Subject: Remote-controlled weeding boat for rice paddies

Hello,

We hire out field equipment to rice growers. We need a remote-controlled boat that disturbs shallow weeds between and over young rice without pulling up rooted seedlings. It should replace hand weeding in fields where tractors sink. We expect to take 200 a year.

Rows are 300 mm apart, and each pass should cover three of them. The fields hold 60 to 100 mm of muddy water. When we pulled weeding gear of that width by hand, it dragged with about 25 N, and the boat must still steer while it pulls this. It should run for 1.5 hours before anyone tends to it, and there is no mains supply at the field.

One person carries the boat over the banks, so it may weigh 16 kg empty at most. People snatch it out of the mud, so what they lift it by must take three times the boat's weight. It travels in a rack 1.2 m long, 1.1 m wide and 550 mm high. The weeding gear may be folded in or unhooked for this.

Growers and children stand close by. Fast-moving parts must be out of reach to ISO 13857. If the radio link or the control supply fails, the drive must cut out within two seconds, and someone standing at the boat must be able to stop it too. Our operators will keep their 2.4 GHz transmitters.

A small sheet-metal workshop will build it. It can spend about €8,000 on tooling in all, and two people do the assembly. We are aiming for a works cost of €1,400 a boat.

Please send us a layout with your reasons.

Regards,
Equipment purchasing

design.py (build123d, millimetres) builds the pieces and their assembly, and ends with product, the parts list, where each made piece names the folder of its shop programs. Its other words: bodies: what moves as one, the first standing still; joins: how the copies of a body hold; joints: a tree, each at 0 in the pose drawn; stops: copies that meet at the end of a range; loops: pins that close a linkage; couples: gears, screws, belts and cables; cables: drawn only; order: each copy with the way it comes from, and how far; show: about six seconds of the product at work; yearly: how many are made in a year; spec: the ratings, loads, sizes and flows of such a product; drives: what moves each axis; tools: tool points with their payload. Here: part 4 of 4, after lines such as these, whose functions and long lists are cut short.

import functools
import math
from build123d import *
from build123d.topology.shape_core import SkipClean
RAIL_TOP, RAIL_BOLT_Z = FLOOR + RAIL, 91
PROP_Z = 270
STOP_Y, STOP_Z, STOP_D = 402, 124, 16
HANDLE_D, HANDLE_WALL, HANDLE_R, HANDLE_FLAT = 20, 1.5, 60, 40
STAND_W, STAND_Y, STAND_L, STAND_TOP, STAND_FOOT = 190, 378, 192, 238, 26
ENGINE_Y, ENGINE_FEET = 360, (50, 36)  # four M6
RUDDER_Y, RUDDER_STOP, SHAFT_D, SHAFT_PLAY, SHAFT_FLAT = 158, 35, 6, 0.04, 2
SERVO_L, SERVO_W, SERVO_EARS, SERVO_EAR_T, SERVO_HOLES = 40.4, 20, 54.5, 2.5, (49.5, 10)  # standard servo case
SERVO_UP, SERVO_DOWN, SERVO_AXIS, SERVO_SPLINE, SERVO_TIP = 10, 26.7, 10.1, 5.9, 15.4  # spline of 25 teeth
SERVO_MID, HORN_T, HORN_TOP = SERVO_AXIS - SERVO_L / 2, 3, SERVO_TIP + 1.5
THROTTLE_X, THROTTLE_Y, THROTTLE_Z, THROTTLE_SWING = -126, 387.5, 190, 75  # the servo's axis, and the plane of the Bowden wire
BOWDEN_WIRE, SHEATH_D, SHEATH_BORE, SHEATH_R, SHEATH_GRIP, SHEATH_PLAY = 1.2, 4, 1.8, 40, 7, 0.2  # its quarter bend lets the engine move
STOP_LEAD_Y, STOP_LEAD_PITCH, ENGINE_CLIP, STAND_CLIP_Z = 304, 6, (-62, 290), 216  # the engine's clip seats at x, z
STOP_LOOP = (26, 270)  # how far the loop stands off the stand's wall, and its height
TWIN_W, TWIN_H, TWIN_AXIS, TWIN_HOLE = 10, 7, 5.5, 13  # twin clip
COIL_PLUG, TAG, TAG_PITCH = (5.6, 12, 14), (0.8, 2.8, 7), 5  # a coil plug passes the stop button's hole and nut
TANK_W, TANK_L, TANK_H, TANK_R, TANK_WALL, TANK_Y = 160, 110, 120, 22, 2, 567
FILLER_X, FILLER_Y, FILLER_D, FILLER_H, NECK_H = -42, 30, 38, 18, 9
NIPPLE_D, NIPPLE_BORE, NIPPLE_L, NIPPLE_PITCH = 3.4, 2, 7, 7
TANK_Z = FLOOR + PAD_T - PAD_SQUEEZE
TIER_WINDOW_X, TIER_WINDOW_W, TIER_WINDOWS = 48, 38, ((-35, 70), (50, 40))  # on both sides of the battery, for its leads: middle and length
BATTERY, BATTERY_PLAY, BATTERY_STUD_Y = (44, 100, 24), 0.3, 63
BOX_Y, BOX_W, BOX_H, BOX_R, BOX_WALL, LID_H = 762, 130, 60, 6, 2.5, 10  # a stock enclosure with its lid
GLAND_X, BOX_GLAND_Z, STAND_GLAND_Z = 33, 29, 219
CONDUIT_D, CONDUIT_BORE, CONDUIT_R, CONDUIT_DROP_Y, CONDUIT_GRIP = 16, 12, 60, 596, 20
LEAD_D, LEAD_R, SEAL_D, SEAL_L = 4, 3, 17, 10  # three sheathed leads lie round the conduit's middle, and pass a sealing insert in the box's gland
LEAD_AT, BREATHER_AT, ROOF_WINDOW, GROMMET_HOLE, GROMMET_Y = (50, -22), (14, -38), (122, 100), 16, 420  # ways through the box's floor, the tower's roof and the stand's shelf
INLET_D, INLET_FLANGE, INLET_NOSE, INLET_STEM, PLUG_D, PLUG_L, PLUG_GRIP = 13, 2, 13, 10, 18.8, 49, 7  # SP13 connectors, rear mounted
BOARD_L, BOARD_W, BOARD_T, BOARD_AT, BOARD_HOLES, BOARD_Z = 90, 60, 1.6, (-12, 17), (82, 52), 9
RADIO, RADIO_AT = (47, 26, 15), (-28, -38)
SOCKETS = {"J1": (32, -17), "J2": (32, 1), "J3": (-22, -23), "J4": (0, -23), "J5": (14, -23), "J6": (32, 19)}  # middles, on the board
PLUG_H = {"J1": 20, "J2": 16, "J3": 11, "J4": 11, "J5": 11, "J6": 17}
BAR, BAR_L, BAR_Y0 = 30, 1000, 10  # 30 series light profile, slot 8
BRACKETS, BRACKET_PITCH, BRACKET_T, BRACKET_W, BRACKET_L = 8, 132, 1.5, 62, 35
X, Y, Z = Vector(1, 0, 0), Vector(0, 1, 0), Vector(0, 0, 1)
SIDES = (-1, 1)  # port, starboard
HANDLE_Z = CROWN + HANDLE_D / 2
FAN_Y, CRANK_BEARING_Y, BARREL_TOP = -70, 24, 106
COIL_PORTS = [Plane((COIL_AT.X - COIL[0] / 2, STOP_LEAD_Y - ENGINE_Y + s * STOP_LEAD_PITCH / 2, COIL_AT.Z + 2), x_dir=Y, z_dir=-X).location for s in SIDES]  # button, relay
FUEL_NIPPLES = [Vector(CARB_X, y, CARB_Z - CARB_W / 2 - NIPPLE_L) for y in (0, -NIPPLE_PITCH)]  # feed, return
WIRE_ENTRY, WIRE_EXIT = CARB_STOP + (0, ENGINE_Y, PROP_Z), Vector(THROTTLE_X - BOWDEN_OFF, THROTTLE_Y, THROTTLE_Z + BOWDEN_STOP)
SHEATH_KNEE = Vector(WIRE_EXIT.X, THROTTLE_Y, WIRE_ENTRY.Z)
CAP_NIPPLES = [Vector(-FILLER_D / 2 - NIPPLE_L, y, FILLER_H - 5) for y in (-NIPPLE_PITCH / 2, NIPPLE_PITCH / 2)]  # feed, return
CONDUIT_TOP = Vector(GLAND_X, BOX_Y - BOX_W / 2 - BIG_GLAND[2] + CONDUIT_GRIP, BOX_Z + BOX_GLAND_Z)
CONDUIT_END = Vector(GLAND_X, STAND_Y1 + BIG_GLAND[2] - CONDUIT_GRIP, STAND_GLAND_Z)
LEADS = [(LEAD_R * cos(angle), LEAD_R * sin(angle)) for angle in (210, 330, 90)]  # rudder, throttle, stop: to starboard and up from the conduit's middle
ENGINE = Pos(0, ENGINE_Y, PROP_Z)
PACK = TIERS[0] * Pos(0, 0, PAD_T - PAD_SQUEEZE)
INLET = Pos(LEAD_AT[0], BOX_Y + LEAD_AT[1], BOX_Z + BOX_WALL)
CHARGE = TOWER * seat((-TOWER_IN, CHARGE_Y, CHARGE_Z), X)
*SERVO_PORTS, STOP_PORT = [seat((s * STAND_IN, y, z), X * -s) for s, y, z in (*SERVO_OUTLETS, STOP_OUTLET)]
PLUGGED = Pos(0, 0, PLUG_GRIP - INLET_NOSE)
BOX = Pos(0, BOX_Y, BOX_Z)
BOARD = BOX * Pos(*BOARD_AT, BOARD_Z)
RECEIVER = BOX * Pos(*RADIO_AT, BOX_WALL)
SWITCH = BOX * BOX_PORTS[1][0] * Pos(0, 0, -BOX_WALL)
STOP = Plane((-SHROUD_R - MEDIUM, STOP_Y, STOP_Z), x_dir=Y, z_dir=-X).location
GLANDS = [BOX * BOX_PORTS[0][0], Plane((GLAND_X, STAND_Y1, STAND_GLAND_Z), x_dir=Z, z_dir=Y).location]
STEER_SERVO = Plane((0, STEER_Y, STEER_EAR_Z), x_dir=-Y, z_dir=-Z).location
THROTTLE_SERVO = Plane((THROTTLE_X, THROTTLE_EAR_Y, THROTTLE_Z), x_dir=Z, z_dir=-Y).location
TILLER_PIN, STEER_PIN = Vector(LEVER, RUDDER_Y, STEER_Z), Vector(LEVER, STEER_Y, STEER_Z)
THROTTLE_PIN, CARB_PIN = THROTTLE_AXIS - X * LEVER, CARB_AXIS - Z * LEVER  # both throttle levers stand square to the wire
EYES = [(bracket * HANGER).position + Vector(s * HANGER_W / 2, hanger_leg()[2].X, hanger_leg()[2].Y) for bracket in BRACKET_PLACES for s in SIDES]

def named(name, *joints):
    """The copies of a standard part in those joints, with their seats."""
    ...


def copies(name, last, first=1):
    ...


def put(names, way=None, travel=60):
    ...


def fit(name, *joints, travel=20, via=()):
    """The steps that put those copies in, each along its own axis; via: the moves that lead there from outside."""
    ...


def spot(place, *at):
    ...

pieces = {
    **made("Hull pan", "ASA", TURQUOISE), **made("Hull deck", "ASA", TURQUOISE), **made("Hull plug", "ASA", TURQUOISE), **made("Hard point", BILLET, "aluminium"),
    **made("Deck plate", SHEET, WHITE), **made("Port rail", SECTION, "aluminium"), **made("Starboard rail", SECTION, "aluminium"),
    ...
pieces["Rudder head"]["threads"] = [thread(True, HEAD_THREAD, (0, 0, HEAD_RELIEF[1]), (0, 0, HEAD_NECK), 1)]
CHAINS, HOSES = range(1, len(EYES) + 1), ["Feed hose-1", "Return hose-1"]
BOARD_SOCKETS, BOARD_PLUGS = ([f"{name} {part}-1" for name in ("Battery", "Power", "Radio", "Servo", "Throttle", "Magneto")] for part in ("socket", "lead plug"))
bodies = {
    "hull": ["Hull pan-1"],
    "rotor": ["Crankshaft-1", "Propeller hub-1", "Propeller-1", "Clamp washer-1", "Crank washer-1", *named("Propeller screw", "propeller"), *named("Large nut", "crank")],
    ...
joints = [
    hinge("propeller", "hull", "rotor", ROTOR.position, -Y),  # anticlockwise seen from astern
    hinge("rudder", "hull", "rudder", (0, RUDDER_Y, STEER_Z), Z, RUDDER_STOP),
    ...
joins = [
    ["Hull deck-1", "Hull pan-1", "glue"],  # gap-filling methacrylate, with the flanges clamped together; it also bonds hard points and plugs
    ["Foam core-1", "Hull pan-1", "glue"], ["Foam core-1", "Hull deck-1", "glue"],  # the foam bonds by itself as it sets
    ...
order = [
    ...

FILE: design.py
    {"group": "box", "steps": [put("Control box-1"), put(copies("Board post", 4), Z), put("Conduit gland-1", Plane(GLANDS[0]).z_dir),
                               {"put": ["Conduit gland nut-1"], "path": [list(Plane(GLANDS[0]).z_dir * -10), [0, 0, 60]]},
                               put("Breather-1", -Z), put("Lead gland nut-1", Z), put("Battery inlet-1", Z), put("Battery inlet nut-1", -Z, 20),
                               {"put": ["Main switch-1"], "path": [list(Plane(SWITCH).z_dir * -33), [0, 0, 60]]}, put("Switch nut-1", Plane(SWITCH).z_dir, 30),
                               put("@board", Z), *fit("Fine screw", "board", travel=60), put("Receiver-1", Z), put(BOARD_PLUGS[:3], Z)]},
    *[{"group": f"{name} side", "steps": [put(f"{name.capitalize()} tower side-1"), *fit("Clinch nut", name, travel=5)]} for name in ("port", "starboard")],
    {"group": "battery shelf", "steps": [put("Tower shelf-1"), put(named("Clinch stud", "battery"), -Z, 20), put("Rubber pad-3", Z), put("Battery-1", Z), put("Battery clamp-1", Z), *fit("Small nut", "battery")]},
    {"group": "tower", "steps": [put("Tower front-1"), put("@box", Z), *fit("Cover screw", "box"), put("@port side", -X), put("@starboard side", X), *fit("Tower rivet", "front"),
                                 put("@battery shelf", -Y, 220), put("Tower shelf-2", -Y, 220), *fit("Tower rivet", "shelves"),
                                 {"put": ["Charge outlet-1"], "path": [[30, 0, 0], [0, -60, 0]]}, *fit("Panel nut", "charge"), put("Charge cap-1", -X, 20),
                                 {"put": ["Battery plug-1"], "path": [[0, 0, -60], [0, -150, 0]]}, put("Tower back-1", -Y), *fit("Cover screw", "back")]},
    put("@tower", Z), *fit("Hull screw", "tower"),
    # The stand's three leads are drawn through the conduit into the box; then the slit seal goes round them, and their contacts click into their plugs.
    {"put": ["Conduit-1"], "in_place": "threaded"}, {"put": ["Conduit seal-1"], "path": [[0, 15, 0], [0, 0, 60]]}, put(BOARD_PLUGS[3:], Z),
    put(["Box lid-1", "Cap gasket-1"], Z), put("Tower cap-1", Z), *fit("Cap screw", "cap"),
    *[{"group": f"bracket {k}", "steps": [put(f"Chain bracket-{k}"), put(f"Chain hanger-{k}", -Z, 20)]} for k in range(1, BRACKETS + 1)],
    {"group": "bar", "steps": [put("Tool bar-1"), *[put(nut, X, BAR_L) for nut, _ in sorted(named("Hammer nut", "brackets").items(), key=lambda item: item[1].position.X)],
                               *[put(f"@bracket {k}", -Y) for k in range(1, BRACKETS + 1)], *fit("Bar screw", "brackets")]},
    put("@bar", -Y), *fit("Through screw", "bar", travel=45),
    {"put": copies("Quick link", len(EYES)), "in_place": "opened"}, {"put": copies("Chain", len(EYES)), "in_place": "threaded"},
]


# ---------------------------------------------------------------- Wiring

def cable(d, finish, *corners):
    """Straight runs between corners. A corner is rounded to its fourth number, or else to 3.5 diameters."""
    points = [Vector(*tuple(corner)[:3]) for corner in corners]
    ways = [(b - a).normalized() for a, b in zip(points, points[1:])]
    through = [(points[0], ways[0])]
    for corner, at, a, b in zip(corners[1:], points[1:], ways, ways[1:]):
        back = (*corner, 3.5 * d)[3] * math.tan(math.radians(a.get_angle(b)) / 2)
        through += [(at - a * back, a), (at + b * back, b)]
    return {"d": d, "finish": finish, "through": [["hull", list(at), list(way)] for at, way in (*through, (points[-1], ways[-1]))]}


def from_plug(socket, rise, aside=0):
    """A lead leaves the top of a plug on the board, straight up."""
    top = Vector(spot(BOARD, *SOCKETS[socket], BOARD_T + PLUG_H[socket])) + X * aside
    return top, top + Z * rise


def to_stand(k, low):
    """A lead from inside the control box, through seal, conduit and grommet, down to the height low inside the stand."""
    (aside, up), top, end = LEADS[k], CONDUIT_TOP.Z, CONDUIT_END.Z
    x, drop = GLAND_X + aside, CONDUIT_DROP_Y - up
    return (x, CONDUIT_TOP.Y + 34, top + up), (x, drop, top + up, CONDUIT_R + up), (x, drop, end + up, CONDUIT_R - up), (x, GROMMET_Y - up, end + up), (x, GROMMET_Y - up, low)


def into_back(port):
    """A lead runs straight into the back of a panel connector."""
    return [Vector(spot(port, 0, 0, INLET_STEM + off)) for off in (4 * LEAD_D, 0)]


def into_plug(port):
    """A lead runs straight into its plug."""
    return [spot(port * PLUGGED, 0, 0, -PLUG_L - off) for off in (4 * LEAD_D, 0)]


def from_coil(k, low):
    """A stop lead from its plug on the coil, through the engine's clip, the slack loop and the stand's clip, down to the height low."""
    start = Vector(spot(ENGINE * COIL_PORTS[k], 0, 0, COIL_PLUG[2]))
    near, far, out = ENGINE_CLIP[0] - TWIN_AXIS, -STAND_W / 2 - TWIN_AXIS, -STAND_W / 2 - STOP_LOOP[0]
    return start, *[(x, start.Y, z) for x, z in ((near, start.Z), (near, STOP_LOOP[1]), (out, STOP_LOOP[1]), (out, STAND_TOP + 10), (far, STAND_CLIP_Z + 12), (far, low))]


def bowden():
    """The throttle wire, from the carburettor's lever through its sheath to the servo's horn."""
    wire = cable(BOWDEN_WIRE, "stainless steel", WIRE_ENTRY, (*SHEATH_KNEE, SHEATH_R), WIRE_EXIT)
    return wire | {"through": [["throttle", list(CARB_PIN), list(-X)], *wire["through"], ["throttle horn", list(THROTTLE_PIN), list(-Z)]]}


LEAD_X, LEAD_Y = LEAD_AT[0], BOX_Y + LEAD_AT[1]
PACK_Z = PACK.position.Z + BATTERY[2] / 2
STEER_LEAD, THROTTLE_LEAD = Vector(spot(STEER_SERVO, SERVO_MID - SERVO_L / 2, 0, 5 - SERVO_DOWN)), Vector(spot(THROTTLE_SERVO, SERVO_AXIS - 6, 0, -SERVO_DOWN))
BUTTON, RELAY_WAY = Vector(spot(STOP, 0, 0, -28)), into_plug(STOP_PORT)
CHARGE_WAY = -TIER_WINDOW_X, PACK.position.Y + 8 - BATTERY[1] / 2
PLUG_CAP = ENGINE.position + Vector(0, -22, BARREL_TOP + 22)
SHEATH = "black rubber"

# Rails: BATT, 6.6 V from the fused LiFePO4 pack, 5.5 A at the peak, by the battery plug, J1, the 10 A fuse F1 and the main switch on J2; it feeds both servos and the relay.
#        The pack's second lead ends in the charge outlet on the tower's side.
#        +5V, 0.15 A from the regulator U2; it feeds the failsafe chip U1 and the receiver.
# Rudder servo (2.6 A stalled): power and pulses from J4, through the conduit to a 3-pin outlet in the stand's starboard wall. Throttle servo (2.6 A): from J5, to one in the port wall.
# Receiver: +5V and its rudder, throttle and stop channels on J3; two aerials under the plastic lid. Each servo's own potentiometer is its encoder.
# Engine: the magneto feeds the spark plug. Two stops earth it, each by a two-core lead and a pair of tags of its own:
#         the stop button, with nothing between it and the coil; and relay K1 (5 V coil, 7.5 V at most), unless U1 sees power and a good stop channel, by J6 and the 4-pin outlet in the port wall.
#         The optocoupler U3 watches the magneto's pulses at K1. Without them (a plug left off, a broken core) U1 keeps the throttle shut, so the engine stalls or won't start.
# Every lead is made on the bench with two ends and no splice. Only bare crimp contacts pass grommet, conduit and glands, and only a coil plug the stop button's hole.
cables = [
    cable(5, SHEATH, (BATTERY[0] / 2, LEAD_Y, PACK_Z), (LEAD_X, LEAD_Y, PACK_Z), spot(INLET * PLUGGED, 0, 0, -PLUG_L)),
    cable(5, SHEATH, spot(INLET, 0, 0, INLET_STEM), (LEAD_X, LEAD_Y, from_plug("J1", 19)[1].Z), *from_plug("J1", 19)[::-1]),
    cable(LEAD_D, SHEATH, (-BATTERY[0] / 2, CHARGE_WAY[1], PACK_Z), (*CHARGE_WAY, PACK_Z), (*CHARGE_WAY, CHARGE.position.Z), (CHARGE_WAY[0], CHARGE.position.Y, CHARGE.position.Z), into_back(CHARGE)[1]),
    cable(2, "red plastic", *from_plug("J2", 11.4, -2), spot(SWITCH, -9.5, 0, -32), spot(SWITCH, -9.5, 0, -28)),
    cable(2, "red plastic", *from_plug("J2", 11.4, 2), spot(SWITCH, 0, 0, -28)),
    cable(3, "black plastic", *from_plug("J3", 16), spot(RECEIVER, -7, 0, RADIO[2] + 20.1), spot(RECEIVER, -7, 0, RADIO[2])),
    cable(LEAD_D, SHEATH, *from_plug("J4", 18), *to_stand(0, SERVO_PORTS[0].position.Z), *into_back(SERVO_PORTS[0])),
    cable(LEAD_D, SHEATH, *from_plug("J5", 18), *to_stand(1, SERVO_PORTS[1].position.Z), *into_back(SERVO_PORTS[1])),
    cable(LEAD_D, SHEATH, *from_plug("J6", 16), spot(BOX, 9, -10, 44), *to_stand(2, STOP_PORT.position.Z), *into_back(STOP_PORT)),
    cable(LEAD_D, SHEATH, STEER_LEAD, STEER_LEAD + Y * 22, STEER_LEAD + (162, 22, 0), *into_plug(SERVO_PORTS[0])),
    cable(LEAD_D, SHEATH, THROTTLE_LEAD, THROTTLE_LEAD + Y * 18, THROTTLE_LEAD + (-38, 18, 0), *into_plug(SERVO_PORTS[1])),
    cable(LEAD_D, SHEATH, *from_coil(1, RELAY_WAY[0][2] + 30), Vector(RELAY_WAY[0]) + Z * 30, *RELAY_WAY),
    cable(LEAD_D, SHEATH, *from_coil(0, STOP_Z), BUTTON + (20, -70, 0), BUTTON + X * 20, BUTTON),
    cable(5, SHEATH, spot(ENGINE, -28, -64, 48), spot(ENGINE, -28, -82, 48), (0, ENGINE_Y - 82, PLUG_CAP.Z), PLUG_CAP),
    bowden(),
]


# ---------------------------------------------------------------- The boat

def working(rudder, throttle, turns, seconds):
    return {"move": {"propeller": 360 * turns, "rudder": rudder, "throttle": throttle, **{f"chain {k}.tilt": rudder / 3 for k in CHAINS}}, "seconds": seconds, "steady": True}


product = {
    "name": "Remote-controlled paddy weeding airboat",
    "yearly": 200,
    "pieces": pieces,
    "bodies": bodies,
    "joins": joins,
    "joints": joints,
    "loops": [{"between": ["steer rod", "rudder"], "at": list(TILLER_PIN), "axis": list(Z)}],
    "couples": [{"follows": "throttle horn", "drive": "throttle", "ratio": -1, "cable": True}],  # the horn pulls, the carburettor's spring returns
    "stops": [{"joint": "rudder", "at": s * RUDDER_STOP, "between": ["Tiller-1", f"Stop pin-{k}"]} for k, s in enumerate(SIDES, 1)],
    "drives": [  # each servo works its joint one to one, through a parallel link or the Bowden wire
        {"joint": "propeller", "by": ["Engine block-1", "Crankshaft-1"], "rated": 1.5, "peak": 1.7, "speed": 45000, "brake": False},
        {"joint": "rudder", "by": ["Servo case-1", "Servo output-1"], "rated": 0.7, "peak": 2, "speed": 375, "brake": False},
        {"joint": "throttle", "by": ["Servo case-2", "Servo output-2"], "rated": 0.7, "peak": 2, "speed": 375, "brake": False},
    ],
    "tools": [{"on": "Tool bar-1", "at": [0, BAR_Y0, RAIL_BOLT_Z], "payload_kg": 2.5}],
    "cables": cables,
    "order": order,
    "show": [working(0, -THROTTLE_SWING / 2, 1, 0.8), working(0, THROTTLE_SWING / 2, 4, 1.2), working(30, 25, 8, 1.2), working(-30, 25, 14, 1.8), working(0, 0, 17, 1.2)],
    "spec": {
        "grams": 12500,
        "size": [BAR_L, None, round(HANDLE_Z + HANDLE_D / 2)], "volts": 6.6,
        "flows": [{"of": "petrol", "bar": 0.1, "bore": 1.5, "in": [FILLER_X - 0.3, TANK_Y + FILLER_Y + CAP_NIPPLES[0].Y, TANK_Z + 16],  # from the tank's floor to the carburettor
                   "out": list(Vector(0, ENGINE_Y, PROP_Z + NIPPLE_L) + FUEL_NIPPLES[0])}],
        "loads": [{"on": "Handle-1", "newtons": 370, "way": list(Z), "at": [0, STAND_Y, HANDLE_Z]},  # three times the boat's weight
                  {"on": "Tool bar-1", "newtons": 25, "way": list(-Y)}, {"on": "Propeller-1", "newtons": 53, "way": list(Y)},  # drag of the chains, and thrust
                  {"on": "Rudder vane-1", "newtons": 12, "way": list(X)}, {"joint": "propeller", "newton_metres": 1.7}],
    },
}
